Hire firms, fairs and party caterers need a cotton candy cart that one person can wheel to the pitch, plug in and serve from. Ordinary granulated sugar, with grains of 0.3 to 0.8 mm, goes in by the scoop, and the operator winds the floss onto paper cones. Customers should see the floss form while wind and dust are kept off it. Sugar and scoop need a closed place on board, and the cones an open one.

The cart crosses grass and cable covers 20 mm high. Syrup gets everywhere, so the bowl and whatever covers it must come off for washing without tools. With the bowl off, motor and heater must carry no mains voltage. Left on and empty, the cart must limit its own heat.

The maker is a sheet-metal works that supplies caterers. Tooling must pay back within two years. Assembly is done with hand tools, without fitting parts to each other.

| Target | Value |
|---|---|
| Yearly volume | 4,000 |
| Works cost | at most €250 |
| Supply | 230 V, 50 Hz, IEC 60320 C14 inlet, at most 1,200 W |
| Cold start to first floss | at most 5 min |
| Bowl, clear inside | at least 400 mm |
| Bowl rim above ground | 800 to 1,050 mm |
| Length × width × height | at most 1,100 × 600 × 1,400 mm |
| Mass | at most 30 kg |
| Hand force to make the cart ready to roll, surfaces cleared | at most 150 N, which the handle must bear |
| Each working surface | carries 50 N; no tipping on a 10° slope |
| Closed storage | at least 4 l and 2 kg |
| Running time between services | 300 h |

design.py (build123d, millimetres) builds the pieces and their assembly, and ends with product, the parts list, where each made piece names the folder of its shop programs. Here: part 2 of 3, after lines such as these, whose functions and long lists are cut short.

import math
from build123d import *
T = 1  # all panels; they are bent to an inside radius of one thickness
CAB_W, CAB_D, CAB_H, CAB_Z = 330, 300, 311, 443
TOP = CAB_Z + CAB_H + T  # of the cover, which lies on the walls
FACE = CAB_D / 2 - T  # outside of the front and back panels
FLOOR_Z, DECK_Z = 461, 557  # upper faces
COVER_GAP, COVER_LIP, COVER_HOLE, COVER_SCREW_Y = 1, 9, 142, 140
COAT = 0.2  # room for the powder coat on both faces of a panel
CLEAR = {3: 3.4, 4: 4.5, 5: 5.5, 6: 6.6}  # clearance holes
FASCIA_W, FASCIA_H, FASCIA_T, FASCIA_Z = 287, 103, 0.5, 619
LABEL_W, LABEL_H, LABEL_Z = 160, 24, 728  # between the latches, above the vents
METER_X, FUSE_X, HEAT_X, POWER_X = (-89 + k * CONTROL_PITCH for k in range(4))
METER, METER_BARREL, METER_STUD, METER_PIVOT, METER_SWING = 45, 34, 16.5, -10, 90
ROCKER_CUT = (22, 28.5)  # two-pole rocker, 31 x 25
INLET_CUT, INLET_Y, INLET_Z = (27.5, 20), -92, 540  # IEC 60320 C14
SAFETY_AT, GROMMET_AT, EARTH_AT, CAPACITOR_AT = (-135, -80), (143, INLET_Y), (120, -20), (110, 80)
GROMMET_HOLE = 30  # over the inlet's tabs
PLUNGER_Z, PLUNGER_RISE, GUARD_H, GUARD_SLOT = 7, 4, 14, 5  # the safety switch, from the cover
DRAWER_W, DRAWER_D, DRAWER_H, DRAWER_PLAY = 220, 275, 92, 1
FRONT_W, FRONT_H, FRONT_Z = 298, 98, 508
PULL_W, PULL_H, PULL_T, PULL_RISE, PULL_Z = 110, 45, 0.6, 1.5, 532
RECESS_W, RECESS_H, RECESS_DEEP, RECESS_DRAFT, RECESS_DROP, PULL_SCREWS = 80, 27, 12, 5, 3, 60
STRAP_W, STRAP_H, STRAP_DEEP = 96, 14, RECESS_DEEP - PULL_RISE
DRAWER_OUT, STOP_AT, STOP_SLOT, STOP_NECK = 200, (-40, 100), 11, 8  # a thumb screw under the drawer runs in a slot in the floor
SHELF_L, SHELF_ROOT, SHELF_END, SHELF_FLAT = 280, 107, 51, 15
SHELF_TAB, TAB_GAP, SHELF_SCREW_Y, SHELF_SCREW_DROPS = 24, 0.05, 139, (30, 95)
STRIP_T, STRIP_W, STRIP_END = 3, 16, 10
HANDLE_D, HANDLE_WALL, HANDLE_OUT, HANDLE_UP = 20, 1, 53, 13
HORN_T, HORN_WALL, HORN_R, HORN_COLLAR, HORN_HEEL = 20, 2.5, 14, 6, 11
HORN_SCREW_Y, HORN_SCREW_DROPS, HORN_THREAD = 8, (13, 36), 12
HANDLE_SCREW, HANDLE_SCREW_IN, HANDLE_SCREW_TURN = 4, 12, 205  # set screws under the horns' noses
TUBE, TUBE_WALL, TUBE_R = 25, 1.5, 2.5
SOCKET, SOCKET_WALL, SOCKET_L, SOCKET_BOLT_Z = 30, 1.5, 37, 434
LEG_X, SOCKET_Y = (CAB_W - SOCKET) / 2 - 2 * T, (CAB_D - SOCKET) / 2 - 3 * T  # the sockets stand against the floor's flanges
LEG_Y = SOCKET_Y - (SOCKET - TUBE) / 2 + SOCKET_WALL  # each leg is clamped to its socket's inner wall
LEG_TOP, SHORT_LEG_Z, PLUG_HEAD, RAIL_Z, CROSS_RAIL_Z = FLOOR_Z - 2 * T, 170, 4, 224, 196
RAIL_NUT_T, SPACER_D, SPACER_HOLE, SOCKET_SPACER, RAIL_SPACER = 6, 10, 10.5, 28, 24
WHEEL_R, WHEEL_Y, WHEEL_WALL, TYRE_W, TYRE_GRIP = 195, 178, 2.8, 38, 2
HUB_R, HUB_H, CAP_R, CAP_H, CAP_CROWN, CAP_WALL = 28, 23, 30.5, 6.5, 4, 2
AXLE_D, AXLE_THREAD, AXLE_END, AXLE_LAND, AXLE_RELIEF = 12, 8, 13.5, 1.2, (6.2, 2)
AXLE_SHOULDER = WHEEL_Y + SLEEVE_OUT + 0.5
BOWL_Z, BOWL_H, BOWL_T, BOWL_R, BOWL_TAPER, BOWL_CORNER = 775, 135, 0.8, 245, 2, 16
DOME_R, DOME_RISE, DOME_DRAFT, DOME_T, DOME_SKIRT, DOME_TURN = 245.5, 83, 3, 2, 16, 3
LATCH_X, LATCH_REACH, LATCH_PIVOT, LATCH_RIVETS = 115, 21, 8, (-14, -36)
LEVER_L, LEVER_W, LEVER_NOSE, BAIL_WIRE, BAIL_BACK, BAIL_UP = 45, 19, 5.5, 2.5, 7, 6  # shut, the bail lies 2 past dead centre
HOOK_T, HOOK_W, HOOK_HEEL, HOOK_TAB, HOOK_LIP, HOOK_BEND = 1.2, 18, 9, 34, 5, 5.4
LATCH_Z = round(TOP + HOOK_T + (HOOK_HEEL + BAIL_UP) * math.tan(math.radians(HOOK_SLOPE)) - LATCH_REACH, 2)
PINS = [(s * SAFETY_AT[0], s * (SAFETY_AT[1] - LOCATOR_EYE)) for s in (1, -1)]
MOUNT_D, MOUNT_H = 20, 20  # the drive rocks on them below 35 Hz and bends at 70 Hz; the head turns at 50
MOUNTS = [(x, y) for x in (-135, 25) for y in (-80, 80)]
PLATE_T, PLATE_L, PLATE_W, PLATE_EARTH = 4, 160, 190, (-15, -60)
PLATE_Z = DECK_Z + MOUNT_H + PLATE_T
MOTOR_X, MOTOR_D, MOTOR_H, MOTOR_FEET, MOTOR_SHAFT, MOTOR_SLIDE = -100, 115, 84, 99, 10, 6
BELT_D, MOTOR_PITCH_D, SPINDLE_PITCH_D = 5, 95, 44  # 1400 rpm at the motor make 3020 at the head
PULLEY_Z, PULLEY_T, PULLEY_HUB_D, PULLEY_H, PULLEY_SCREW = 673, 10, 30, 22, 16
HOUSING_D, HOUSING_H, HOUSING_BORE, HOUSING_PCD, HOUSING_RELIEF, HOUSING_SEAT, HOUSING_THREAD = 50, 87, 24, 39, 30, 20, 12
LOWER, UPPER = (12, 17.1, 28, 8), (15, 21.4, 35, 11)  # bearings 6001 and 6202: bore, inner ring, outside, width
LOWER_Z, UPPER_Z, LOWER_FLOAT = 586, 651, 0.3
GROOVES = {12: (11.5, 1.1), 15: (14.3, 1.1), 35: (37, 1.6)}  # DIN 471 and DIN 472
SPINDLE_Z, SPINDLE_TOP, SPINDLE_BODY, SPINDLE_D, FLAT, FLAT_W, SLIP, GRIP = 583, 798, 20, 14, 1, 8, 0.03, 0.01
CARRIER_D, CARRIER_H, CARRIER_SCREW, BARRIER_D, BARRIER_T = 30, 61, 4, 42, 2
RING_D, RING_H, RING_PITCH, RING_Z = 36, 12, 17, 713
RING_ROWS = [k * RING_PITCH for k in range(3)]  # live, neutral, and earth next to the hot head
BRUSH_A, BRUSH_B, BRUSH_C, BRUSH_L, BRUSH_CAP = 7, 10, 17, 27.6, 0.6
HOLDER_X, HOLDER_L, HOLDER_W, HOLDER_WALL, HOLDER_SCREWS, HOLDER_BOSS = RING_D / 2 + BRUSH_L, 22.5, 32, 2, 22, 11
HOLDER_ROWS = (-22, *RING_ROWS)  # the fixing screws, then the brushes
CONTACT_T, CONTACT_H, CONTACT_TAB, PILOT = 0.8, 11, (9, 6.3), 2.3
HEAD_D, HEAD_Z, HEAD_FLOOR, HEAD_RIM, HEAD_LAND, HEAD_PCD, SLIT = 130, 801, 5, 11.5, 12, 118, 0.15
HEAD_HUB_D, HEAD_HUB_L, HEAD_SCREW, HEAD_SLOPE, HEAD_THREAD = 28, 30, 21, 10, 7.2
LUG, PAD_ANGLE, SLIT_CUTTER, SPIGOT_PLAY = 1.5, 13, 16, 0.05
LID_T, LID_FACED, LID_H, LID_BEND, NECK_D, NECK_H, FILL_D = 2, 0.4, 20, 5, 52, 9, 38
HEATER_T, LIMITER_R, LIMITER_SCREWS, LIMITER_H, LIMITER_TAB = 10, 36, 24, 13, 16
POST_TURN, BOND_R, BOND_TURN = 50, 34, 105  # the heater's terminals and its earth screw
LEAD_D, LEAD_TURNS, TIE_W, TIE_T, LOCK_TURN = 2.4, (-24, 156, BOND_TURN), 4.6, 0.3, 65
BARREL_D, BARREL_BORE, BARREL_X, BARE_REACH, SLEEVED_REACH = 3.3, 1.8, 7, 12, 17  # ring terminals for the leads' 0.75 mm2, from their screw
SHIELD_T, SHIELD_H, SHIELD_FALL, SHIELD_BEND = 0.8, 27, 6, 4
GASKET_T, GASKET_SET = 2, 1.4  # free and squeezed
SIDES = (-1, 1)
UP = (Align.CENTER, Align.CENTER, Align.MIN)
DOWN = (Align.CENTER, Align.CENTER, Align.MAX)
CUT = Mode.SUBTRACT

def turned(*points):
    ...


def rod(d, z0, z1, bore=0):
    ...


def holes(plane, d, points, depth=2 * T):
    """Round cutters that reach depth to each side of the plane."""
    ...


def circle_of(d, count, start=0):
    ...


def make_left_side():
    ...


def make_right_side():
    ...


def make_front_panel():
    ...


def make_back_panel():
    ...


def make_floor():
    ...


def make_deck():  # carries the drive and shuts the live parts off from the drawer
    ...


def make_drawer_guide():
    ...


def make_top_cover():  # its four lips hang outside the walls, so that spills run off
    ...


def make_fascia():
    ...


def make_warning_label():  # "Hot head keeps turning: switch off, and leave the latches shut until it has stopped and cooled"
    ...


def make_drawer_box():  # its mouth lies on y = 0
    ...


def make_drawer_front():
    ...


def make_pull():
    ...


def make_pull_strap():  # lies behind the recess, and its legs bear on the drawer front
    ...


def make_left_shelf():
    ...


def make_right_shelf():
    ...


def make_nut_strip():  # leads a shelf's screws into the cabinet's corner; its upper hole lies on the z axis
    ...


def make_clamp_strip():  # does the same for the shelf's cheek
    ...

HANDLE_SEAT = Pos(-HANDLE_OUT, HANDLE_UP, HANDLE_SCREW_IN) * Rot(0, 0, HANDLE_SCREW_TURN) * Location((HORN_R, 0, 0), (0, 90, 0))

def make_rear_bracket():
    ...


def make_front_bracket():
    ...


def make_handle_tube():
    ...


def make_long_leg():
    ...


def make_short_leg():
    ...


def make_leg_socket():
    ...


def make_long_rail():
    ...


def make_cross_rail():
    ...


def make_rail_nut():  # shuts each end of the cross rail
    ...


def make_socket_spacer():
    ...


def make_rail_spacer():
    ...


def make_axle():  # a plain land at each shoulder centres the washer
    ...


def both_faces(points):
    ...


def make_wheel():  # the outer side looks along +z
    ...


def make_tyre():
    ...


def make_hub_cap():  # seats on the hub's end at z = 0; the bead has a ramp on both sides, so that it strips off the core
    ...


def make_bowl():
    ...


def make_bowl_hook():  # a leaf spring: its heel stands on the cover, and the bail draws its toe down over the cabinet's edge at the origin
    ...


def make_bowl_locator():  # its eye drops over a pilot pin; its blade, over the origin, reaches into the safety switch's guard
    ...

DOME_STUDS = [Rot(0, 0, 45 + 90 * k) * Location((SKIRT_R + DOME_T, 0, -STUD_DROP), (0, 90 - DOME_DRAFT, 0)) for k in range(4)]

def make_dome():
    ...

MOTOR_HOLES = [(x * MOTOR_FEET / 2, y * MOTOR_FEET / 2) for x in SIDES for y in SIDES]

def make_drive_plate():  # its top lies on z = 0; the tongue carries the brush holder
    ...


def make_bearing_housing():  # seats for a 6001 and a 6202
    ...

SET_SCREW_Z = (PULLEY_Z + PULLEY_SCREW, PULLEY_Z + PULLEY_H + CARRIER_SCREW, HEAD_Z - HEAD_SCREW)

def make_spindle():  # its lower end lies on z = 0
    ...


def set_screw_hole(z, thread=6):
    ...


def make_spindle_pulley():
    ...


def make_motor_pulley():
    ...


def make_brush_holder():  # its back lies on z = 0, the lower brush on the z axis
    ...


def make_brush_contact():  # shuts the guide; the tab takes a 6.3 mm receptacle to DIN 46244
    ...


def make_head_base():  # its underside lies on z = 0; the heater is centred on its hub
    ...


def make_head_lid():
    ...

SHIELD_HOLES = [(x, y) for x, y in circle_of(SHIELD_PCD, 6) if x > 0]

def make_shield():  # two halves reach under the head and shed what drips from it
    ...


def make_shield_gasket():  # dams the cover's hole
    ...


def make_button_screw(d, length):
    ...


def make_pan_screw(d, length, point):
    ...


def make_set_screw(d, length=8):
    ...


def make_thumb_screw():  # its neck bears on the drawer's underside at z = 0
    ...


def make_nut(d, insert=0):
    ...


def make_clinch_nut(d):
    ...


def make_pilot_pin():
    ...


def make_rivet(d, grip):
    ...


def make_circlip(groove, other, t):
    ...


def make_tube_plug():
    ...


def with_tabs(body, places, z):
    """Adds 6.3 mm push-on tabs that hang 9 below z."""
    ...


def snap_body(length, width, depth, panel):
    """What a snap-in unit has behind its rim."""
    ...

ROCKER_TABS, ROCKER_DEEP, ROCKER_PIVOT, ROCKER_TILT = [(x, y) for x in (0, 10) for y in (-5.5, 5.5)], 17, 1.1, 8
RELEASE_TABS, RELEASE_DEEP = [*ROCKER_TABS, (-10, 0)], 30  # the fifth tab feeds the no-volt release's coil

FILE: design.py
def make_rocker_housing(places=ROCKER_TABS, deep=ROCKER_DEEP):
    width, length = ROCKER_CUT
    with BuildPart() as housing:
        Box(31, 25, 2.2, align=UP)
        add(with_tabs(snap_body(length, width, deep, T + COAT + FASCIA_T), places, -deep))
        Box(length - 2.3, width - 1.7, 11, mode=CUT)
        add(holes(Plane.XZ, 1.3, [(0, ROCKER_PIVOT)], width / 2 - 0.4), mode=CUT)
    return housing.part


def make_rocker():  # about its pivot
    r, half = ROCKER_CUT[1] / 2 - 1.3, ROCKER_CUT[0] / 2 - 1
    with BuildPart() as rocker:
        with BuildSketch(Plane.XZ):
            Circle(r)
            Polygon((0, 1.8), (-r, 3.6), (-r, -2), (r, -2), (r, 3.6), align=None, mode=Mode.INTERSECT)
        extrude(amount=half, both=True)
        add(holes(Plane.XZ, 1.2, [(0, 0)], half + 0.55))
    return rocker.part


INLET_TABS, INLET_DEEP = [(-7, -2), (7, -2), (0, 2)], 16  # live, neutral, earth


def make_inlet():
    with BuildPart() as inlet:
        Box(31, 24, 3, align=UP)
        add(with_tabs(snap_body(*INLET_CUT, INLET_DEEP, T + COAT), INLET_TABS, -INLET_DEEP))
        with BuildSketch(Plane.XY.offset(3)):
            Polygon((-12.3, -8.3), (12.3, -8.3), (12.3, 3.3), (7.3, 8.3), (-7.3, 8.3), (-12.3, 3.3), align=None)
        extrude(amount=-16.5, mode=CUT)
        with Locations(*[(x, y, -14) for x, y in INLET_TABS]):
            Box(2, 4, 15.5, align=UP)
    return inlet.part


METER_TABS, METER_DEEP, METER_DIAL, METER_HIGH = [(-9, 0), (9, 0)], 24, 5, 10


def make_meter_case():
    with BuildPart() as case:
        Box(METER, METER, METER_DIAL, align=UP)
        add(with_tabs(rod(METER_BARREL, -METER_DEEP, 0), METER_TABS, -METER_DEEP))
        with Locations((METER_STUD, METER_STUD), (-METER_STUD, -METER_STUD)):
            Cylinder(1.5, 10, align=DOWN)  # M3 studs
        with Locations((0, METER_PIVOT, METER_DIAL)):
            Cylinder(0.55, 6, mode=CUT)
            with PolarLocations(23, 13, 90 - METER_SWING / 2, METER_SWING, endpoint=True):
                Box(4, 0.6, 0.6, mode=CUT)  # the scale
    return case.part


def make_meter_glass():
    with BuildPart() as glass:
        Box(METER, METER, METER_HIGH - METER_DIAL, align=UP)
        Box(METER - 3, METER - 3, METER_HIGH - METER_DIAL - 1, align=UP, mode=CUT)
    return glass.part


def make_meter_needle():
    with BuildPart() as needle:
        add(turned((0, -3), (0.5, -3), (0.5, 0.5), (6, 0.5), (6, 1.5), (0, 1.5)))
        with Locations((12, 0, 1)):
            Box(24, 0.7, 1)
    return needle.part


FUSE_TABS, FUSE_DEEP, SAFETY_TABS, SAFETY_DEEP = [(-3.5, 0), (3.5, 0)], 28, [(-3.5, 0), (3.5, 0)], 30


def make_fuse_holder():  # with its screw cap
    return with_tabs(turned((0, 10), (5.5, 10), (6, 3), (7.5, 3), (7.5, 0), (6, 0), (6, -12), (5.5, -12), (5.5, -FUSE_DEEP), (0, -FUSE_DEEP)), FUSE_TABS, -FUSE_DEEP)


def make_safety_switch():  # its plunger lies in a slot that no finger enters
    with BuildPart() as switch:
        add(turned((0, -22), (3.1, -22), (3.1, GUARD_H), (8, GUARD_H), (8, 0), (6, 0), (6, -12), (5.5, -12), (5.5, -SAFETY_DEEP), (0, -SAFETY_DEEP)))
        with Locations((0, 0, PLUNGER_Z - 3)):
            Box(HOOK_W, GUARD_SLOT, GUARD_H, align=UP, mode=CUT)
    return with_tabs(switch.part, SAFETY_TABS, -SAFETY_DEEP)


def make_latch_base():  # its back lies on z = 0, the lever's pivot over x = 0
    wide, ear = LEVER_W - 2 * T - 0.3, 4.2
    with BuildPart() as base:
        with BuildSketch(Plane.XZ):
            with Locations((0, LATCH_PIVOT)):
                Circle(ear)
            Rectangle(2 * ear, LATCH_PIVOT, align=(Align.CENTER, Align.MIN))
        extrude(amount=wide / 2, both=True)
        Box(3 * ear, wide - 2 * T, 30, mode=CUT)
        with Locations((ear, 0)):
            Box(LEVER_L, wide, T, align=(Align.MAX, Align.CENTER, Align.MIN))
        with Locations((-0.62 * LEVER_L, 0)):
            Box(7, T, LATCH_PIVOT + 8, align=UP)  # tongue for a safety pin
            Box(8, T, LATCH_PIVOT + LEVER_NOSE - T, align=(Align.MIN, Align.CENTER, Align.MIN))  # the shut lever lies on this shoulder
        add(holes(Plane.XZ, 3, [(0, LATCH_PIVOT)], LEVER_W / 2 + 0.7))
        add(holes(Plane.XY, 3.1, [(x, 0) for x in LATCH_RIVETS]), mode=CUT)
    return base.part


def make_latch_lever():
    nose, top = LEVER_NOSE, LATCH_PIVOT + LEVER_NOSE
    with BuildPart() as lever:
        with BuildSketch(Plane.XZ):
            with Locations((0, LATCH_PIVOT)):
                Circle(nose)
            Polygon((0, top), (-LEVER_L, top), (-LEVER_L, top - T), (-0.75 * LEVER_L, top - 2 * T), (-BAIL_BACK - 2, T + 1.5), (0, T + 0.5), align=None)
        extrude(amount=LEVER_W / 2, both=True)
        with BuildSketch(Plane.XZ):
            Polygon((0, top), (0, top - T), (-LEVER_L, top - T), (-LEVER_L, 0), (nose, 0), (nose, top), align=None)
        extrude(amount=LEVER_W / 2 - T, both=True, mode=CUT)
        with BuildSketch():
            SlotOverall(2 * LEVER_L, LEVER_W)
            with Locations((-0.62 * LEVER_L, 0)):
                Rectangle(11, 2 * T, mode=CUT)
        extrude(amount=top, mode=Mode.INTERSECT)
        add(holes(Plane.XZ, 3.1, [(0, LATCH_PIVOT)], LEVER_W), mode=CUT)
        add(holes(Plane.XZ, BAIL_WIRE + 0.1, [(-BAIL_BACK, BAIL_UP)], LEVER_W), mode=CUT)
    return lever.part


BAIL_END = LATCH_REACH + BAIL_WIRE / 2


def make_latch_bail():
    y = LEVER_W / 2 + 1 + BAIL_WIRE / 2
    corners = [(-BAIL_BACK, LEVER_W / 2 - T), (-BAIL_BACK, y + 0.6), (BAIL_END, y + 0.6)]
    with BuildPart() as bail:
        with BuildLine(Plane.XY.offset(BAIL_UP)):
            FilletPolyline(*both_faces(corners), radius=1.6)
        with BuildSketch(Plane((*corners[0], BAIL_UP), z_dir=(0, 1, 0))):
            Circle(BAIL_WIRE / 2)
        sweep()
    return bail.part


def make_motor():
    with BuildPart() as motor:
        add(rod(MOTOR_D, 0, MOTOR_H))
        fillet(motor.edges().group_by(Axis.Z)[-1], 8)
        add(rod(30, 0, MOTOR_H + 6))
        with BuildSketch():
            for angle in (45, -45):
                SlotCenterToCenter(MOTOR_FEET * math.sqrt(2), 16, rotation=angle)
            with Locations(*MOTOR_HOLES):
                SlotCenterToCenter(MOTOR_SLIDE, CLEAR[5], mode=CUT)  # it shifts to tension the belt
        extrude(amount=3)
        add(rod(MOTOR_SHAFT + 0.1, 6, MOTOR_H + 6), mode=CUT)
    return motor.part


def make_motor_shaft():
    top = PULLEY_Z + PULLEY_H + 2 - PLATE_Z
    with BuildPart() as shaft:
        add(rod(MOTOR_SHAFT - 0.02, 6, top))
        with Locations((MOTOR_SHAFT - FLAT, 0, top)):
            Box(MOTOR_SHAFT, MOTOR_SHAFT, PULLEY_H, align=DOWN, mode=CUT)
    return shaft.part


def make_capacitor():  # its ear lies on the z axis
    with BuildPart() as case:
        with Locations((0, -29.5)):
            Box(34, 47, 20, align=UP)
        Box(12, 13, 2.5, align=UP)
        Hole(2.15)
    return case.part


def make_belt():
    r1, r2 = SPINDLE_PITCH_D / 2, MOTOR_PITCH_D / 2
    lean = math.asin((r2 - r1) / -MOTOR_X)
    a, b = [(x + r * math.sin(lean), r * math.cos(lean)) for x, r in ((0, r1), (MOTOR_X, r2))]
    with BuildPart() as belt:
        with BuildLine() as path:
            run = Line(b, a)
            ThreePointArc(a, (r1, 0), (a[0], -a[1]))
            Line((a[0], -a[1]), (b[0], -b[1]))
            ThreePointArc((b[0], -b[1]), (MOTOR_X - r2, 0), b)
        with BuildSketch(Plane(run @ 0, z_dir=run % 0)):
            Circle(BELT_D / 2)
        sweep(path=path.wire())
    return belt.part


def make_ring_carrier():  # moulded round its three rings and their leads, with a barrier under each ring
    with BuildPart() as carrier:
        add(rod(RING_D, 0, CARRIER_H, SPINDLE_D))
        with Locations(*[(0, 0, RING_Z + z - PULLEY_Z - PULLEY_H) for z in RING_ROWS]):
            add(make_slip_ring(), mode=CUT)
            add(rod(BARRIER_D, -(RING_PITCH + BARRIER_T) / 2, -(RING_PITCH - BARRIER_T) / 2, CARRIER_D))
        add(set_screw_hole(CARRIER_SCREW, 4), mode=CUT)
    return carrier.part


def make_slip_ring():
    return rod(RING_D, -RING_H / 2, RING_H / 2, CARRIER_D)


def make_brush_carbon():  # z runs from the brush's cap to the ring
    with BuildPart() as carbon:
        with Locations((0, 0, BRUSH_L + 0.3)):
            Box(BRUSH_A, BRUSH_B, BRUSH_C, align=DOWN)
        add(holes(Plane.XZ, RING_D, [(0, HOLDER_X)], BRUSH_B), mode=CUT)
    return carbon.part


# All that the heater carries stands in opposite pairs.
HEATER_POSTS, BOND_HOLES = circle_of(2 * LIMITER_R, 2, POST_TURN), circle_of(2 * BOND_R, 2, BOND_TURN)
LIMITERS = [Rot(0, 0, turn) * Location((LIMITER_R, 0, -HEATER_T), (180, 0, 0)) for turn in (0, 180)]
LIMITER_HOLES = [(x * LIMITER_R + s * LIMITER_SCREWS / 2, 0) for x in SIDES for s in SIDES]
LEAD_R = (HEAD_HUB_D + LEAD_D) / 2


def make_heater():  # a sheathed element cast into a ring of aluminium, bored to the head's hub
    with BuildPart() as heater:
        add(rod(HEAD_D, -HEATER_T, 0, HEAD_HUB_D))
        chamfer(heater.faces().sort_by(Axis.Z)[-1].inner_wires()[0].edges(), 1)
        with Locations(*[(x, y, -HEATER_T) for x, y in HEATER_POSTS]):
            Cylinder(4, 5, align=DOWN)  # ceramic bushes
            Cylinder(1.25, LIMITER_H, align=DOWN)  # terminal pins
        add(holes(Plane.XY, CLEAR[4], circle_of(HEAD_PCD, 4), HEATER_T), mode=CUT)
        add(holes(Plane.XY.offset(-HEATER_T), 3, LIMITER_HOLES, 7), mode=CUT)
        add(holes(Plane.XY.offset(-HEATER_T), 4, BOND_HOLES, 8.5), mode=CUT)
    return heater.part


def make_limiter():  # senses at z = 0
    with BuildPart() as limiter:
        with BuildSketch():
            SlotCenterToCenter(LIMITER_SCREWS, 8)
        extrude(amount=0.9)
        add(rod(15.5, 0, LIMITER_H))
        with Locations((0, 0, LIMITER_H)):
            Box(6.3, 2 * LIMITER_TAB, 0.8, align=DOWN)  # both tabs lie flat
        add(holes(Plane.XY, CLEAR[3], [(s * LIMITER_SCREWS / 2, 0) for s in SIDES]), mode=CUT)
    return limiter.part


def make_lead_tie():  # binds the slip rings' three leads to the head's hub
    r = (HEAD_HUB_D - SPIGOT_PLAY) / 2
    with BuildPart() as tie:
        with BuildSketch():
            with Locations(Rot(0, 0, LOCK_TURN) * Pos(r + 1, 0)):
                Rectangle(2, 6)  # its lock
            for grow, mode in ((TIE_T, Mode.ADD), (0, CUT)):
                Circle(r + grow, mode=mode)
                with Locations(*[Rot(0, 0, turn) * Pos(r, 0) for turn in LEAD_TURNS]):
                    Ellipse(LEAD_D + grow, 1.5 * LEAD_D + grow, mode=mode)
        extrude(amount=TIE_W)
    return tie.part


def make_ring_terminal(reach):
    with BuildPart() as terminal:
        add(rod(8, 0, 0.8))
        Box(BARREL_X + 1.5, 2.8, 0.8, align=(Align.MIN, Align.CENTER, Align.MIN))
        add(Location((0, 0, BARREL_D / 2), (0, 90, 0)) * rod(BARREL_D, BARREL_X, reach, BARREL_BORE))
        Hole(2.15)
    return terminal.part

def make_grommet():
    r = GROMMET_HOLE / 2
    return turned((r - 2, -T - 2), (r + 2, -T - 2), (r + 2, -T), (r, -T), (r, 0), (r + 2, 0), (r + 2, 2), (r - 2, 2))


if __name__ == "__main__":
    TO_FRONT, TO_RIGHT, TO_LEFT, TO_FLOOR = Rot(90, 0, 0), Rot(0, 90, 0), Rot(0, -90, 0), Rot(180, 0, 0)
    HALF_TURN = Rot(0, 0, 180)
    ends = [HALF_TURN, Location()]  # left and right, or back and front

    def lift(z):
        return Pos(0, 0, z)

    def at(place, *point):
        return list((place * Pos(*point)).position)

    def way(place, *direction):
        return list((place * Pos(*direction)).position - place.position)

    corners = [(x, y) for x in SIDES for y in SIDES]
    meter, fuse, heat, power = (Pos(x, -FACE - FASCIA_T, FASCIA_Z) * TO_FRONT for x in (METER_X, FUSE_X, HEAT_X, POWER_X))
    rockers = [place * Rot(0, 0, 90) for place in (heat, power)]
    inlet = Pos(CAB_W / 2, INLET_Y, INLET_Z) * TO_RIGHT * Rot(0, 0, 90)
    safety, behind = Pos(*SAFETY_AT, TOP), lift(-T - FASCIA_T) * TO_FLOOR
    pull = Pos(0, -CAB_D / 2 - T, PULL_Z) * TO_FRONT
    shelf_seats = [end * Pos(CAB_W / 2, s * SHELF_SCREW_Y, TOP - drop) for end in ends for s in SIDES for drop in SHELF_SCREW_DROPS]

    cover_seats = [Pos(0, s * COVER_SCREW_Y, TOP) for s in SIDES]
    strips = [seat * TO_RIGHT for seat in shelf_seats[::2]]
    shield_seats = [end * Pos(x, y, TOP) for end in ends for x, y in SHIELD_HOLES]
    latches = [end * Pos(s * LATCH_X, -FACE, LATCH_Z) * TO_FRONT * Rot(0, 0, 90) for end in ends[::-1] for s in SIDES]
    shelf_end = -CAB_W / 2 - SHELF_L
    legs = [Pos(x * LEG_X, y * LEG_Y) * Rot(0, 0, 90 + 90 * y) for x, y in corners]
    sockets, rail_ends = ([leg * Pos(0, TUBE / 2, z) * TO_FRONT for leg in some] for some, z in ((legs, SOCKET_BOLT_Z), (legs[2:], CROSS_RAIL_Z)))  # on the legs' inner faces
    wheels = [Pos(-LEG_X, y * WHEEL_Y, WHEEL_R) * Rot(-90 * y, 0, 0) * Rot(0, 0, turn) for y, turn in ((-1, 5), (1, -15))]
    mounts = [Pos(x, y, DECK_Z) for x, y in MOUNTS]
    motor_feet = [Pos(MOTOR_X + x, y, PLATE_Z) for x, y in MOTOR_HOLES]
    earth, plate_earth, capacitor = Pos(*EARTH_AT, DECK_Z), Pos(*PLATE_EARTH, PLATE_Z), Pos(*CAPACITOR_AT, DECK_Z)
    cover_earth = Pos(*EARTH_AT, TOP - T) * TO_FLOOR
    terminals = [*[earth * lift(0.8 * k) * Rot(0, 0, turn) for k, turn in enumerate((-45, 180, -110, 90))], plate_earth, cover_earth * Rot(0, 0, -90)]
    holder = Pos(HOLDER_X, 0, RING_Z) * TO_LEFT * Rot(0, 0, -90)
    brushes = [holder * Pos(0, y) for y in HOLDER_ROWS[1:]]
    spring_end = BRUSH_L + 0.3 - BRUSH_C
    head, dome = lift(HEAD_Z), lift(BOWL_Z + BOWL_H) * Rot(0, 0, DOME_TURN)
    heater = head * Rot(0, 0, 90)
    bonds = [heater * Rot(0, 0, BOND_TURN + turn) * Pos(BOND_R, 0, -HEATER_T) * HALF_TURN * TO_FLOOR for turn in (0, 180)]
    handle_seats = [Pos(shelf_end, y, TOP) * TO_FRONT * HANDLE_SEAT for y in (2 * HANDLE_SCREW_IN - CAB_D / 2, CAB_D / 2)]
    set_screws = [Pos(x, 0, z) * TO_RIGHT * lift(8 - FLAT) for x, z in [*[(SPINDLE_D / 2, z) for z in SET_SCREW_Z], (MOTOR_X + MOTOR_SHAFT / 2, SET_SCREW_Z[0])]]
    pull_screws = [pull * Pos(s * PULL_SCREWS / 2, -RECESS_DROP, PULL_T + PULL_RISE - RECESS_DEEP) for s in SIDES]
    lid_seats = [head * Pos(x, y, HEAD_RIM) for x, y in circle_of(HEAD_PCD, 4, 45)]

    def copies(shape, places, shift=Location()):
        return [place * shift * shape for place in places]

    assembly = Compound(children=[
        lift(FLOOR_Z) * make_floor(),  # Floor-1
        *copies(make_leg_socket(), legs, Pos(0, LEG_Y - SOCKET_Y, LEG_TOP - SOCKET_L)),  # Leg socket
        *copies(make_drawer_guide(), ends, Pos(DRAWER_W / 2 + DRAWER_PLAY, 0, (FLOOR_Z + DECK_Z - T) / 2) * TO_RIGHT),  # Drawer guide
        lift(DECK_Z - T) * make_deck(),  # Deck-1
        Pos(-CAB_W / 2, 0, CAB_Z) * Rot(0, 0, -90) * make_left_side(),  # Left side-1
        Pos(CAB_W / 2, 0, CAB_Z) * Rot(0, 0, 90) * make_right_side(),  # Right side-1
        Pos(0, -FACE, CAB_Z) * make_front_panel(),  # Front panel-1
        Pos(0, FACE, CAB_Z) * HALF_TURN * make_back_panel(),  # Back panel-1
        *copies(make_nut_strip(), strips, lift(-T - STRIP_T)),  # Nut strip
        *copies(make_clinch_nut(5), shelf_seats, Pos(-T - STRIP_T, 0) * TO_LEFT),  # Shelf nut
        *copies(rod(4, 0, 12), [earth * lift(-T), plate_earth * lift(-PLATE_T), cover_earth * lift(-T)]),  # Earth stud
        *copies(make_ring_terminal(SLEEVED_REACH), terminals),  # Earth terminal
        *copies(make_nut(4, 1.8), terminals[3:], lift(0.8)),  # Earth nut
        capacitor * lift(-T) * rod(4, 0, 12),  # Capacitor stud-1
        capacitor * make_capacitor(),  # Capacitor-1
        capacitor * lift(2.5) * make_nut(4, 1.8),  # Capacitor nut-1
        Pos(*GROMMET_AT, DECK_Z) * make_grommet(),  # Grommet-1
        inlet * make_inlet(),  # Mains inlet-1
        Pos(0, -FACE, FASCIA_Z) * TO_FRONT * make_fascia(),  # Fascia-1
        *copies(make_warning_label(), ends[::-1], Pos(0, -FACE, LABEL_Z) * TO_FRONT),  # Warning label
        meter * make_meter_case(),  # Voltmeter-1
        meter * lift(METER_DIAL) * make_meter_glass(),  # Voltmeter glass-1
        meter * Pos(0, METER_PIVOT, METER_DIAL) * Rot(0, 0, 90 + METER_SWING / 2) * make_meter_needle(),  # Voltmeter needle-1
        *copies(make_nut(3, 1.6), [meter * Pos(s * METER_STUD, s * METER_STUD) for s in SIDES], behind),  # Voltmeter nut
        fuse * make_fuse_holder(),  # Fuse holder-1
        *copies(make_nut(12), [fuse * behind, safety * lift(-T) * TO_FLOOR]),  # Panel nut
        rockers[0] * make_rocker_housing(),  # Rocker switch-1
        rockers[0] * lift(ROCKER_PIVOT) * Rot(0, -ROCKER_TILT, 0) * make_rocker(),  # Rocker-1
        rockers[1] * make_rocker_housing(RELEASE_TABS, RELEASE_DEEP),  # Release switch-1
        rockers[1] * lift(ROCKER_PIVOT) * Rot(0, -ROCKER_TILT, 0) * make_rocker(),  # Release rocker-1
        *copies(make_latch_base(), latches),  # Latch base
        *copies(make_latch_lever(), latches),  # Latch lever
        *copies(make_latch_bail(), latches),  # Latch bail
        *copies(make_rivet(3, 2 * T), [latch * Pos(x, 0, T) for latch in latches for x in LATCH_RIVETS]),  # Latch rivet
        *copies(turned((3, 0), (9.7, 0), (9.7, 2), (4.7, 2), (4.7, 7), (0, 7), (0, 6), (3, 6)), mounts),  # Mount foot
        *copies(turned((4.7, 2), (MOUNT_D / 2, 2), (MOUNT_D / 2, MOUNT_H - 2), (0, MOUNT_H - 2), (0, 7), (4.7, 7)), mounts),  # Mount rubber
        *copies(turned((0, -2), (9.7, -2), (9.7, 0), (3, 0), (3, 18), (0, 18)), mounts, lift(MOUNT_H)),  # Mount stud
        *copies(make_button_screw(6, 6), mounts, lift(-T) * TO_FLOOR),  # Mount screw, thread lock
        *copies(make_nut(6, 1.8), mounts, lift(MOUNT_H + PLATE_T)),  # Mount nut
        lift(PLATE_Z) * make_drive_plate(),  # Drive plate-1
        Pos(MOTOR_X, 0, PLATE_Z) * make_motor(),  # Motor-1
        Pos(MOTOR_X, 0, PLATE_Z) * make_motor_shaft(),  # Motor shaft-1
        *copies(make_button_screw(5, 12), motor_feet, lift(4)),  # Motor screw, thread lock
        *copies(rod(10, 0, 1, 5.3), motor_feet, lift(3)),  # Motor washer
        *copies(make_clinch_nut(5), motor_feet, lift(-PLATE_T) * TO_FLOOR),  # Motor nut
        Pos(MOTOR_X, 0, PULLEY_Z) * make_motor_pulley(),  # Motor pulley-1
        lift(PLATE_Z) * make_bearing_housing(),  # Bearing housing-1
        *copies(make_button_screw(5, 12), [Pos(x, y, PLATE_Z - PLATE_T) for x, y in circle_of(HOUSING_PCD, 3)], TO_FLOOR),  # Housing screw, thread lock
        lift(SPINDLE_Z) * make_spindle(),  # Spindle-1
        lift(LOWER_Z) * rod(LOWER[1], 0, LOWER[3], LOWER[0]),  # Lower bearing inner-1
        lift(LOWER_Z) * rod(LOWER[2], 0, LOWER[3], LOWER[1] + 0.1),  # Lower bearing outer-1
        lift(UPPER_Z) * rod(UPPER[1], 0, UPPER[3], UPPER[0]),  # Upper bearing inner-1
        lift(UPPER_Z) * rod(UPPER[2], 0, UPPER[3], UPPER[1] + 0.1),  # Upper bearing outer-1
        lift(LOWER_Z - 1) * make_circlip(GROOVES[12][0], 15, 1),  # Lower circlip-1
        lift(UPPER_Z + UPPER[3]) * make_circlip(GROOVES[15][0], 18.5, 1),  # Upper circlip-1
        lift(UPPER_Z + UPPER[3]) * make_circlip(GROOVES[35][0], 30.5, 1.5),  # Housing circlip-1
        lift(PULLEY_Z) * make_spindle_pulley(),  # Spindle pulley-1
        lift(PULLEY_Z + PULLEY_T / 2) * make_belt(),  # Belt-1
        lift(PULLEY_Z + PULLEY_H) * make_ring_carrier(),  # Ring carrier-1
        *copies(make_slip_ring(), [lift(RING_Z + z) for z in RING_ROWS]),  # Slip ring
        *copies(make_set_screw(6), [set_screws[0], *set_screws[2:]]),  # Set screw, thread lock
        set_screws[1] * make_set_screw(4),  # Carrier screw, thread lock-1
        holder * make_brush_holder(),  # Brush holder-1
        *copies(make_brush_carbon(), brushes),  # Brush carbon
        *copies(rod(BRUSH_A - 0.6, BRUSH_CAP, spring_end, BRUSH_A - 1.8), brushes),  # Brush spring
        *copies(Pos(0, 0, BRUSH_CAP / 2) * Box(BRUSH_A, BRUSH_B, BRUSH_CAP), brushes),  # Brush cap
        *copies(make_brush_contact(), brushes, lift(-CONTACT_T)),  # Brush contact
        *copies(make_pan_screw(2.9, 13, 2.3), [holder * Pos(s * HOLDER_SCREWS / 2, HOLDER_ROWS[0], -PLATE_T) for s in SIDES], TO_FLOOR),  # Holder screw
        *copies(make_pan_screw(2.9, 9.5, 2.3), [brush * Pos(s * HOLDER_SCREWS / 2, 0, -CONTACT_T) for brush in brushes for s in SIDES], TO_FLOOR),  # Contact screw
        head * make_head_base(),  # Head base-1
        heater * make_heater(),  # Heating plate-1
        *copies(make_button_screw(4, 16), [heater * Pos(x, y, -HEATER_T) for x, y in circle_of(HEAD_PCD, 4)], TO_FLOOR),  # Heater screw, thread lock
        heater * LIMITERS[0] * make_limiter(),  # Thermostat-1
        heater * LIMITERS[1] * make_limiter(),  # Cutout-1
        *copies(make_pan_screw(3, 6, 0.4), [heater * Pos(x, y, -HEATER_T - 0.9) for x, y in LIMITER_HOLES], TO_FLOOR),  # Limiter screw, thread lock
        bonds[0] * make_ring_terminal(BARE_REACH),  # Bond terminal-1
        bonds[1] * rod(12, 0, 1, 4.3),  # Balance washer-1
        *copies(make_button_screw(4, 8), [bonds[0] * lift(0.8), bonds[1] * lift(1)]),  # Bond screw, thread lock
        heater * lift(0.5 - HEAD_HUB_L) * make_lead_tie(),  # Lead tie-1
        head * lift(HEAD_RIM) * make_head_lid(),  # Head lid-1
        *copies(rod(7.6, 0, 0.9, 4.1), lid_seats, lift(LID_T - LID_FACED)),  # Lid washer
        *copies(make_button_screw(4, 10), lid_seats, lift(LID_T - LID_FACED + 0.9)),  # Lid screw
        lift(TOP) * make_top_cover(),  # Top cover-1
        *copies(make_clinch_nut(4), [*[seat * lift(-T) for seat in cover_seats], *shield_seats], lift(-T) * TO_FLOOR),  # Cover nut
        *copies(make_pilot_pin(), [Pos(x, y, TOP - T) for x, y in PINS]),  # Pilot pin
        *copies(make_button_screw(4, 8), cover_seats),  # Cover screw, thread lock
        safety * make_safety_switch(),  # Safety switch-1
        safety * rod(6, -14, PLUNGER_Z),  # Safety plunger-1
        lift(TOP) * make_shield_gasket(),  # Shield gasket-1
        *copies(make_shield(), ends, lift(TOP + GASKET_SET)),  # Shield
        *copies(make_button_screw(4, 8), shield_seats, lift(GASKET_SET + SHIELD_T)),  # Shield screw, thread lock
        *copies(make_short_leg(), legs[:2], lift(SHORT_LEG_Z)),  # Short leg
        *copies(make_long_leg(), legs[2:], lift(PLUG_HEAD)),  # Long leg
        *copies(make_tube_plug(), [Pos(x * LEG_X, y * LEG_Y, PLUG_HEAD if x > 0 else SHORT_LEG_Z) for x, y in corners]),  # Foot plug
        *copies(make_long_rail(), [Pos(TUBE / 2 - LEG_X, y * LEG_Y, RAIL_Z) for y in SIDES], TO_RIGHT),  # Long rail
        rail_ends[0] * lift(-RAIL_NUT_T) * TO_FLOOR * make_cross_rail(),  # Cross rail-1
        *copies(make_rail_nut(), rail_ends, lift(-RAIL_NUT_T)),  # Rail nut
        *copies(make_rail_spacer(), rail_ends, lift(TUBE_WALL)),  # Rail spacer
        *copies(make_button_screw(6, 35), rail_ends, lift(TUBE_WALL + RAIL_SPACER)),  # Rail bolt, thread lock
        *copies(make_socket_spacer(), sockets, lift(TUBE_WALL)),  # Socket spacer
        *copies(make_button_screw(6, 40), sockets, lift(TUBE_WALL + SOCKET_SPACER)),  # Socket bolt
        *copies(make_nut(6, 1.8), sockets, lift(-SOCKET_WALL) * TO_FLOOR),  # Socket nut
        Pos(-LEG_X, 0, WHEEL_R) * TO_FRONT * make_axle(),  # Axle-1
        *copies(rod(24, 0, 2.5, 13), wheels, lift(LEG_Y + TUBE / 2 - WHEEL_Y)),  # Inner washer
        *copies(make_wheel(), wheels),  # Wheel
        *copies(make_tyre(), wheels),  # Tyre
        *copies(rod(24, 0, 2, 8.4), wheels, lift(AXLE_SHOULDER - WHEEL_Y)),  # Outer washer
        *copies(make_nut(AXLE_THREAD, 2.4), wheels, lift(AXLE_SHOULDER - WHEEL_Y + 2)),  # Axle nut
        *copies(make_hub_cap(), wheels, lift(HUB_H)),  # Hub cap
        HALF_TURN * Pos(CAB_W / 2, 0, TOP) * make_left_shelf(),  # Left shelf-1
        Pos(CAB_W / 2, 0, TOP) * make_right_shelf(),  # Right shelf-1
        *copies(make_clamp_strip(), strips, lift(T)),  # Clamp strip
        *copies(make_button_screw(5, 12), shelf_seats, Pos(T + STRIP_T, 0) * TO_RIGHT),  # Shelf screw, thread lock
        Pos(shelf_end, -CAB_D / 2, TOP) * TO_FRONT * make_front_bracket(),  # Front bracket-1
        Pos(shelf_end, CAB_D / 2, TOP) * TO_FRONT * make_rear_bracket(),  # Rear bracket-1
        Pos(shelf_end - HANDLE_OUT, 0, TOP + HANDLE_UP) * TO_FRONT * make_handle_tube(),  # Handle tube-1
        *copies(make_set_screw(HANDLE_SCREW, HORN_R - HANDLE_D / 2), handle_seats),  # Handle screw, thread lock

        *copies(make_button_screw(5, 12), [Pos(shelf_end + 2 * T + TAB_GAP, s * (CAB_D / 2 - HORN_SCREW_Y), TOP - drop) for s in SIDES for drop in HORN_SCREW_DROPS], TO_RIGHT),  # Bracket screw, thread lock
        Pos(0, -CAB_D / 2, FLOOR_Z) * make_drawer_box(),  # Drawer box-1
        Pos(0, -CAB_D / 2, FRONT_Z) * TO_FRONT * make_drawer_front(),  # Drawer front-1
        pull * make_pull(),  # Pull-1
        pull * Pos(0, -RECESS_DROP, -T - STRAP_DEEP) * make_pull_strap(),  # Pull strap-1
        *copies(make_pan_screw(3, 6, 0.4), pull_screws),  # Pull screw
        *copies(make_nut(3, 1.6), pull_screws, lift(-PULL_T - T) * TO_FLOOR),  # Pull nut
        Pos(*STOP_AT, FLOOR_Z + T) * make_nut(4),  # Drawer nut-1
        Pos(*STOP_AT, FLOOR_Z) * make_thumb_screw(),  # Drawer screw, thread lock-1
        lift(BOWL_Z) * make_bowl(),  # Bowl-1

        *copies(make_bowl_hook(), [end * Pos(s * LATCH_X, -FACE, TOP) for end in ends[::-1] for s in SIDES]),  # Bowl hook
        *copies(make_bowl_locator(), ends[::-1], safety * HALF_TURN),  # Bowl locator
        dome * make_dome(),  # Dome-1
        *copies(make_rivet(4, DOME_T), [dome * place for place in DOME_STUDS]),  # Dome stud
    ])

    def made(material, finish, *names, **more):
        return {name: {"folder": name.lower().replace(" ", "_"), "material": material, "finish": finish, **more} for name in names}

    def standard(size, *names, **more):
        return {name: {"bought": size, "finish": "zinc steel", **more} for name in names}

    def unit(size, **parts):
        return {name.replace("_", " "): {"bought": size, "material": material, "finish": finish, "grams": grams, **dict(*more)} for name, (material, finish, grams, *more) in parts.items()}

    def thread(male, d, pitch, *spans):
        return {"threads": [{"male": male, "d": d, "pitch": pitch, "from": list(a), "to": list(b)} for a, b in spans]}

    def n(name, *numbers):
        """Copies of a piece: the first so many, or those from one number to another."""
        first, last = (1, *numbers)[-2:]
        return [f"{name}-{k}" for k in range(first, last + 1)]

    def joined(how, firsts, seconds):
        """Each of the firsts with its share of the seconds."""
        count = max(len(firsts), len(seconds))
        return [[firsts[k * len(firsts) // count], seconds[k * len(seconds) // count], how] for k in range(count)]

    def put(names, direction, travel=40):
        return {"put": names, "from": list(direction), "travel": travel}

    def each(names, places, travel=40, sense=1):
        """Every copy comes along the z axis of its own place."""
        return [put([name], way(place, 0, 0, sense), travel) for name, place in zip(names, places)]

    def group(name, direction, travel, first, *steps):
        return [{"group": name, "steps": [{"put": first}, *steps]}, put(["@" + name], direction, travel)]

    def nut_strips(inward, *numbers):
        return [step for k in numbers for step in group(f"nut strip {k}", inward, 40, [f"Nut strip-{k}"], put(n("Shelf nut", 2 * k - 1, 2 * k), inward))]

    def hinge(name, on, place, point, axis, **more):
        return {"name": name, "type": "hinge", "on": on, "moves": name, "at": at(place, *point), "axis": way(place, *axis), **more}

    def wire(colour, start, *points, body="frame"):
        """From the first pair of points, by way of the single ones, into the last pair."""
        line = [Vector(p) for p in (*start, *points[:-1], *points[-1][::-1])]
        return {"d": LEAD_D, "finish": colour + (" silicone" if body == "frame" else " glass fibre"), "through": [[body, list(p), list((b - a).normalized())] for a, p, b in zip(line[:1] + line, line, line[1:] + line[-1:])]}

    def lead(place, point, direction, length=12):
        """Where a wire ends on a terminal, and a point just clear of it."""
        return at(place, *point), at(place, *(Vector(point) + Vector(direction) * length))

    def tabs(place, spots, deep):
        return [lead(place, (*spot, -deep - 8), NZ) for spot in spots]

    X, Y, Z, NX, NY, NZ = (1, 0, 0), (0, 1, 0), (0, 0, 1), (-1, 0, 0), (0, -1, 0), (0, 0, -1)
    PINK = "#f85fa8 paint"
    walls = ["Left side-1", "Right side-1", "Front panel-1", "Back panel-1"]
    eased, opened = ({f"{part} {k}": angle for k in (1, 2, 3, 4) for part, angle in zip(("latch", "bail"), angles)} for angles in ((80, 64), (125, 135)))

    # Harness
    heat_in_l, heat_in_n, heat_l, heat_n = tabs(rockers[0], ROCKER_TABS, ROCKER_DEEP)
    power_in_l, power_in_n, power_l, power_n, coil = tabs(rockers[1], RELEASE_TABS, RELEASE_DEEP)
    mains_l, mains_n, mains_e = tabs(inlet, INLET_TABS, INLET_DEEP)
    fuse_out, fuse_in = tabs(fuse, FUSE_TABS, FUSE_DEEP)
    safety_in, safety_out = tabs(safety, SAFETY_TABS, SAFETY_DEEP)
    meter_l, meter_n = tabs(meter, METER_TABS, METER_DEEP)
    motor_l, motor_n, *windings = (lead(Pos(MOTOR_X, 0, FASCIA_Z) * Rot(0, 0, angle), (MOTOR_D / 2, 0, 0), X) for angle in (-75, -70, 60, 65))
    plates = [lead(capacitor, (s * 8, -45, 20), Z) for s in SIDES]
    brush_l, brush_n, brush_e = (lead(place, (HOLDER_W / 2 + CONTACT_TAB[0] - 1, 0, -CONTACT_T / 2), X) for place in brushes)
    earth_in, earth_out, earth_brush, earth_up, earth_plate, earth_cover = (lead(place, (SLEEVED_REACH - 0.5, 0, BARREL_D / 2), X, 8) for place in terminals)
    earth_head = lead(bonds[0], (BARE_REACH - 0.5, 0, BARREL_D / 2), (1, 0, 0.4), 5)
    ring_l, ring_n, ring_e = ([(at(place, CARRIER_D / 2 - 1, 0, RING_Z + z - HEAD_Z), at(place, CARRIER_D / 2 - 4, 0, RING_Z + z + 5 - HEAD_Z)), at(place, CARRIER_D / 2 - 4, 0, PULLEY_Z + PULLEY_H + CARRIER_H - HEAD_Z),
                               at(place, LEAD_R, 0, -HEAD_HUB_L - 3), at(place, LEAD_R, 0, TIE_W - HEAD_HUB_L)] for place, z in zip((heater * Rot(0, 0, turn) for turn in LEAD_TURNS), RING_ROWS))
    (first_in, first_out), (second_out, second_in) = ([lead(heater * place, (0, s * (LIMITER_TAB - 1), LIMITER_H), (-1, s / 2, 0), 5) for s in (1, -1)] for place in LIMITERS)
    heater_l, heater_n = (lead(heater * Rot(0, 0, POST_TURN + turn), (LIMITER_R, 0, 1 - HEATER_T - LIMITER_H), NY, 4) for turn in (0, 180))
    risers = [[(GROMMET_AT[0] - 7, GROMMET_AT[1] + 0.7 * y, DECK_Z + z) for z in (-4, 8)] for y, _ in INLET_TABS]
    loom_y, loom_z = -FACE + 50, FASCIA_Z + 25
    harness = [
        wire("brown", mains_l, *risers[0], (POWER_X, loom_y, loom_z - 45), (HEAT_X, loom_y - 3, loom_z - 42), fuse_in),
        wire("brown", fuse_out, (METER_X, loom_y, loom_z + 30), safety_in),
        wire("brown", safety_out, (METER_X, loom_y - 5, loom_z + 45), (HEAT_X, loom_y, loom_z + 5), coil),  # with the bowl off, the release drops out
        wire("brown", fuse_out, (HEAT_X, loom_y + 10, loom_z - 10), power_in_l),
        wire("blue", mains_n, *risers[1], (POWER_X + 15, loom_y + 5, loom_z - 35), power_in_n),
        wire("brown", power_l, heat_in_l), wire("blue", power_n, heat_in_n),
        wire("brown", heat_in_l, (0, loom_y, loom_z), meter_l), wire("blue", heat_in_n, (0, loom_y + 3, loom_z), meter_n),  # two wires in a receptacle at most
        wire("brown", power_l, (0, loom_y + 12, loom_z), motor_l), wire("blue", power_n, (0, loom_y + 15, loom_z), motor_n),
        *[wire("black", winding, (0, 65 + 3 * k, FASCIA_Z), plate) for k, (winding, plate) in enumerate(zip(windings, plates))],
        wire("brown", heat_l, (HOLDER_X, loom_y + 25, PULLEY_Z), brush_l), wire("blue", heat_n, (HOLDER_X + 4, loom_y + 15, PULLEY_Z), brush_n),
        wire("green", mains_e, *risers[2], earth_in), wire("green", earth_out, (HOLDER_X + 10, PLATE_EARTH[1] + 5, PLATE_Z + 4), earth_plate),
        wire("green", earth_brush, (2 * HOLDER_X, PLATE_EARTH[1], PULLEY_Z), brush_e),
        wire("green", earth_up, (EARTH_AT[0] - 20, 60, FASCIA_Z), (EARTH_AT[0] + 20, 60, PULLEY_Z), earth_cover),  # with slack to lift the cover
        # The leads that turn with the head are nickel wire in glass sleeves, welded to tabs and pins; none spans more than 25 mm.
        wire("white", *ring_l, first_in, body="spindle"), wire("white", first_out, heater_l, body="spindle"),
        wire("white", heater_n, second_in, body="spindle"), wire("white", *ring_n, second_out, body="spindle"), wire("green", *ring_e, earth_head, body="spindle"),
    ]

    product = {
        "name": "Cotton candy machine on a cart",
        "yearly": 4000,
        "pieces": {
            **made("steel DC01", PINK, "Floor", "Drawer guide", "Deck", "Left side", "Right side", "Front panel", "Back panel", "Top cover", "Left shelf", "Right shelf"),
            **made("mild steel S235", PINK, "Leg socket", "Short leg", "Long leg", "Long rail", "Cross rail", "Rail nut", "Nut strip", "Clamp strip"),
            **made("mild steel S235", "zinc steel", "Drive plate", "Axle", "Socket spacer", "Rail spacer"),
            **made("stainless steel 430", "stainless steel", "Drawer box", "Drawer front", "Pull strap"),
            **made("stainless steel 304", "stainless steel", "Bowl", "Pull", "Handle tube", "Shield", "Bowl locator"),
            **made("stainless spring steel 301", "stainless steel", "Bowl hook"),
            **made("stainless steel 303", "stainless steel", "Spindle"),  # it keeps the head's heat from ring carrier and belt
            **made("aluminium 6061-T6", "aluminium", "Bearing housing", "Spindle pulley", "Motor pulley"),
            **made("aluminium A356", "aluminium", "Head base"),  # the head's supplier makes base and lid to drawing
            **made("aluminium 5052-H32", "aluminium", "Head lid"),
            **made("zinc", "#3c3c46 metal", "Front bracket", "Rear bracket"),  # black chrome
            **made("brass C260", "brass", "Brush contact"),
            **made("PBT-GF30 V0", "black plastic", "Brush holder"),
            **made("PP", "#9494a6 plastic", "Wheel", "Hub cap"),
            **made("foam", "black rubber", "Tyre"),  # polyurethane with a closed skin
            **made("foam", "black rubber", "Shield gasket"),  # EPDM with closed cells
            **made("PC", "black plastic", "Fascia"),
            **made("PC", "#f7c600 plastic", "Warning label"),
            **made("PETG", "clear", "Dome"),
            **standard("ISO7380 M4x8", "Cover screw, thread lock", "Shield screw, thread lock", "Bond screw, thread lock"),
            **standard("ISO7380 M4x10", "Lid screw", material="stainless steel 304", finish="stainless steel"),
            **standard("ISO7380 M4x16", "Heater screw, thread lock"),  # the screws under the head take a lock for 300 C
            **standard("ISO7380 M5x12", "Shelf screw, thread lock", "Bracket screw, thread lock", "Housing screw, thread lock", "Motor screw, thread lock"),
            **standard("ISO7380 M6x6", "Mount screw, thread lock"),
            **standard("ISO7380 M6x35", "Rail bolt, thread lock"),
            **standard("ISO7380 M6x40", "Socket bolt"),
            **standard("ISO7045 M3x6", "Limiter screw, thread lock", "Pull screw"),
            **standard("TAPPING 2.9x13", "Holder screw"),
            **standard("TAPPING 2.9x9.5", "Contact screw"),
            **standard("ISO4026 M4x4", "Handle screw, thread lock"),
            **standard("ISO4026 M4x8", "Carrier screw, thread lock"),
            **standard("ISO4026 M6x8", "Set screw, thread lock"),
            **standard("ISO10511 M3", "Voltmeter nut", "Pull nut"),
            **standard("ISO10511 M4", "Earth nut", "Capacitor nut"),
            **standard("ISO7040 M6", "Mount nut", "Socket nut"),
            **standard("ISO7040 M8", "Axle nut"),
            **standard("ISO7089 M5", "Motor washer"),
            **standard("ISO7089 M12", "Inner washer"),
            **standard("CLINCH M4", "Cover nut"),
            **standard("CLINCH M5", "Shelf nut", "Motor nut"),
            **standard("STUD M4x12", "Earth stud", "Capacitor stud"),
            **standard("RIVET 3x2", "Latch rivet"),
            **standard("RIVET 4x2", "Dome stud", material="aluminium", finish="aluminium"),
            **standard("BEARING 6001", "Lower bearing inner", "Lower bearing outer", finish="steel"),
            **standard("BEARING 6202", "Upper bearing inner", "Upper bearing outer", finish="steel"),
            **unit("shaft circlip DIN 471 12 x 1, groove 11.5 x 1.1", Lower_circlip=("spring steel", "blackened steel", 0.5, {"flexible": True})),
            **unit("shaft circlip DIN 471 15 x 1, groove 14.3 x 1.1", Upper_circlip=("spring steel", "blackened steel", 0.7, {"flexible": True})),
            **unit("bore circlip DIN 472 35 x 1.5, groove 37 x 1.6", Housing_circlip=("spring steel", "blackened steel", 3.5, {"flexible": True})),
            **unit("spring washer DIN 127 M4, stainless", Lid_washer=("stainless steel 304", "stainless steel", 0.2)),
            **unit("large washer ISO 7093 M4, 4.3 x 12 x 1", Balance_washer=("zinc steel", "zinc steel", 0.8)),
            **unit("large washer ISO 7093 M8, 8.4 x 24 x 2", Outer_washer=("zinc steel", "zinc steel", 6.2)),
            **unit("self-clinching pilot pin 6 x 16, knurled head, hole 6.5", Pilot_pin=("stainless steel 304", "stainless steel", 3.1)),
            **unit("stainless cable tie 4.6 x 0.3", Lead_tie=("stainless steel 304", "stainless steel", 1.4, {"flexible": True})),
            **unit("thin panel nut M12x1, hexagon 15, 3 thick", Panel_nut=("brass", "nickel", 2, thread(False, 12, 1, ((0, 0, 0), (0, 0, 3))))),
            **unit("square foot plug for tube 25 x 25 x 1.5", Foot_plug=("polyethylene", "black plastic", 3.7)),
            **unit("stainless nut M4 for welding, hexagon 7, 3.2 thick", Drawer_nut=("stainless steel 304", "stainless steel", 0.8, thread(False, 4, 0.7, ((0, 0, 0), (0, 0, 3.2))))),
            **unit("knurled thumb screw M4 x 6, neck 8 x 6, head 16, with nylon patch", **{"Drawer screw, thread lock": ("zinc steel", "zinc steel", 8.5, thread(True, 4, 0.7, ((0, 0, 0), (0, 0, 6))))}),
            **unit("rubber grommet for a 30 mm hole, 30 x 26, 1 mm panel", Grommet=("rubber", "black rubber", 2, {"flexible": True})),
            **unit("crimp ring terminal M4, 0.5-1.5 mm2", Earth_terminal=("copper, tinned", "tin", 0.6)),
            **unit("bare nickel ring terminal M4, DIN 46234 4-1, 0.5-1 mm2, 400 C", Bond_terminal=("nickel", "nickel", 0.6)),  # it lies on the heating plate
            **unit("round polyurethane belt 5 x 400, endless", Belt=("polyurethane rubber", "green plastic", 9.4, {"flexible": True})),
            **unit("rubber anti-vibration mount 20 x 20, 40 Shore A, 45 N/mm, M6 male and female", Mount_foot=("zinc steel", "zinc steel", 5.8, thread(False, 6, 1, ((0, 0, 0), (0, 0, 6)))),
                   Mount_rubber=("rubber, 40 shore a", "black rubber", 5.6, {"flexible": True}), Mount_stud=("zinc steel", "zinc steel", 8.6, thread(True, 6, 1, ((0, 0, 0), (0, 0, 18))))),
            **unit("toggle latch 67 x 26, wire bail, safety tongue, zinc steel, 500 N", Latch_base=("zinc steel", "zinc steel", 7), Latch_lever=("zinc steel", "steel", 9), Latch_bail=("spring steel", "zinc steel", 3.3)),
            **unit("capacitor motor 230 V 80 W, 1400 rpm, d 115, four slotted feet, shaft 10 mm, thermally protected", Motor=("steel shells with copper", "zinc steel", 2600), Motor_shaft=("steel", "steel", 70)),
            **unit("motor run capacitor 4 uF 450 V, box with ear", Capacitor=("abs filled with film and resin", "black plastic", 42)),
            **unit("cast-in heating plate 230 V 950 W, 130 x 28 H8 x 10", Heating_plate=("aluminium", "aluminium", 340, {"threads": [
                *thread(False, 3, 0.5, *[((x, y, -HEATER_T), (x, y, 7 - HEATER_T)) for x, y in LIMITER_HOLES])["threads"], *thread(False, 4, 0.7, *[((x, y, -HEATER_T), (x, y, 8.5 - HEATER_T)) for x, y in BOND_HOLES])["threads"]]})),
            **unit("bimetal thermostat, ceramic, flat weld tabs, opens at 220 C, 10 A 250 V", Thermostat=("steatite ceramic", "white ceramic", 8)),
            **unit("one-shot bimetal thermal cut-out, ceramic, flat weld tabs, opens at 260 C, 10 A 250 V", Cutout=("steatite ceramic", "white ceramic", 8)),
            **unit("moulded slip ring, 3 rings 36 x 12, bore 14, with leads, 16 A 250 V, 180 C, CTI 600", Slip_ring=("brass", "brass", 32),
                   Ring_carrier=("glass-filled polyester thermoset", "brown plastic", 85, thread(False, 4, 0.7, ((SPINDLE_D / 2, 0, CARRIER_SCREW), (RING_D / 2, 0, CARRIER_SCREW))))),
            **unit("slip ring brush 7 x 10 x 17, copper graphite, with pigtail, cap and spring 22 free, 2.7 N fitted", Brush_cap=("brass", "brass", 0.4), Brush_spring=("spring steel", "steel", 0.3, {"flexible": True}), Brush_carbon=("copper graphite", "black", 5)),
            **unit("IEC appliance inlet C14, 10 A, snap-in, 1.2 mm panel", Mains_inlet=("pa6", "black plastic", 11)),
            **unit("panel fuse holder M12 with fuse 5 x 20, T 6.3 A 250 V", Fuse_holder=("bakelite", "black plastic", 9, thread(True, 12, 1, ((0, 0, 0), (0, 0, -12))))),
            # Its spring holds up the unlatched bowl, which presses with 20 N there: the contact closes only as the latches draw the bowl down.
            **unit("guarded plunger safety switch M12, IP67, 16 A 250 V, normally open, 30 N spring, closes after 2 of 6 mm travel", Safety_switch=("pa66", "black plastic", 14, thread(True, 12, 1, ((0, 0, 0), (0, 0, -12)))), Safety_plunger=("pa66", "white plastic", 1)),
            **unit("red lit rocker switch, 2-pole, 16 A 250 V, snap-in 28.5 x 22, 1.7 mm panel", Rocker_switch=("pa66", "black plastic", 11.2), Rocker=("pc", "red plastic", 3.8)),
            **unit("rocker switch with no-volt release, 2-pole, trip-free, 16 A 250 V, 230 V coil between fifth tab and incoming neutral, snap-in 28.5 x 22, 1.7 mm panel",
                   Release_switch=("pa66", "black plastic", 30), Release_rocker=("pc", "red plastic", 3.8)),
            **unit("panel voltmeter 45 x 45, 0 to 300 V AC", Voltmeter=("abs", "white plastic", 40, thread(True, 3, 0.5, *[((s * METER_STUD, s * METER_STUD, 0), (s * METER_STUD, s * METER_STUD, -10)) for s in SIDES])),
                   Voltmeter_glass=("acrylic", "clear", 3), Voltmeter_needle=("aluminium", "black paint", 0.1)),
        },
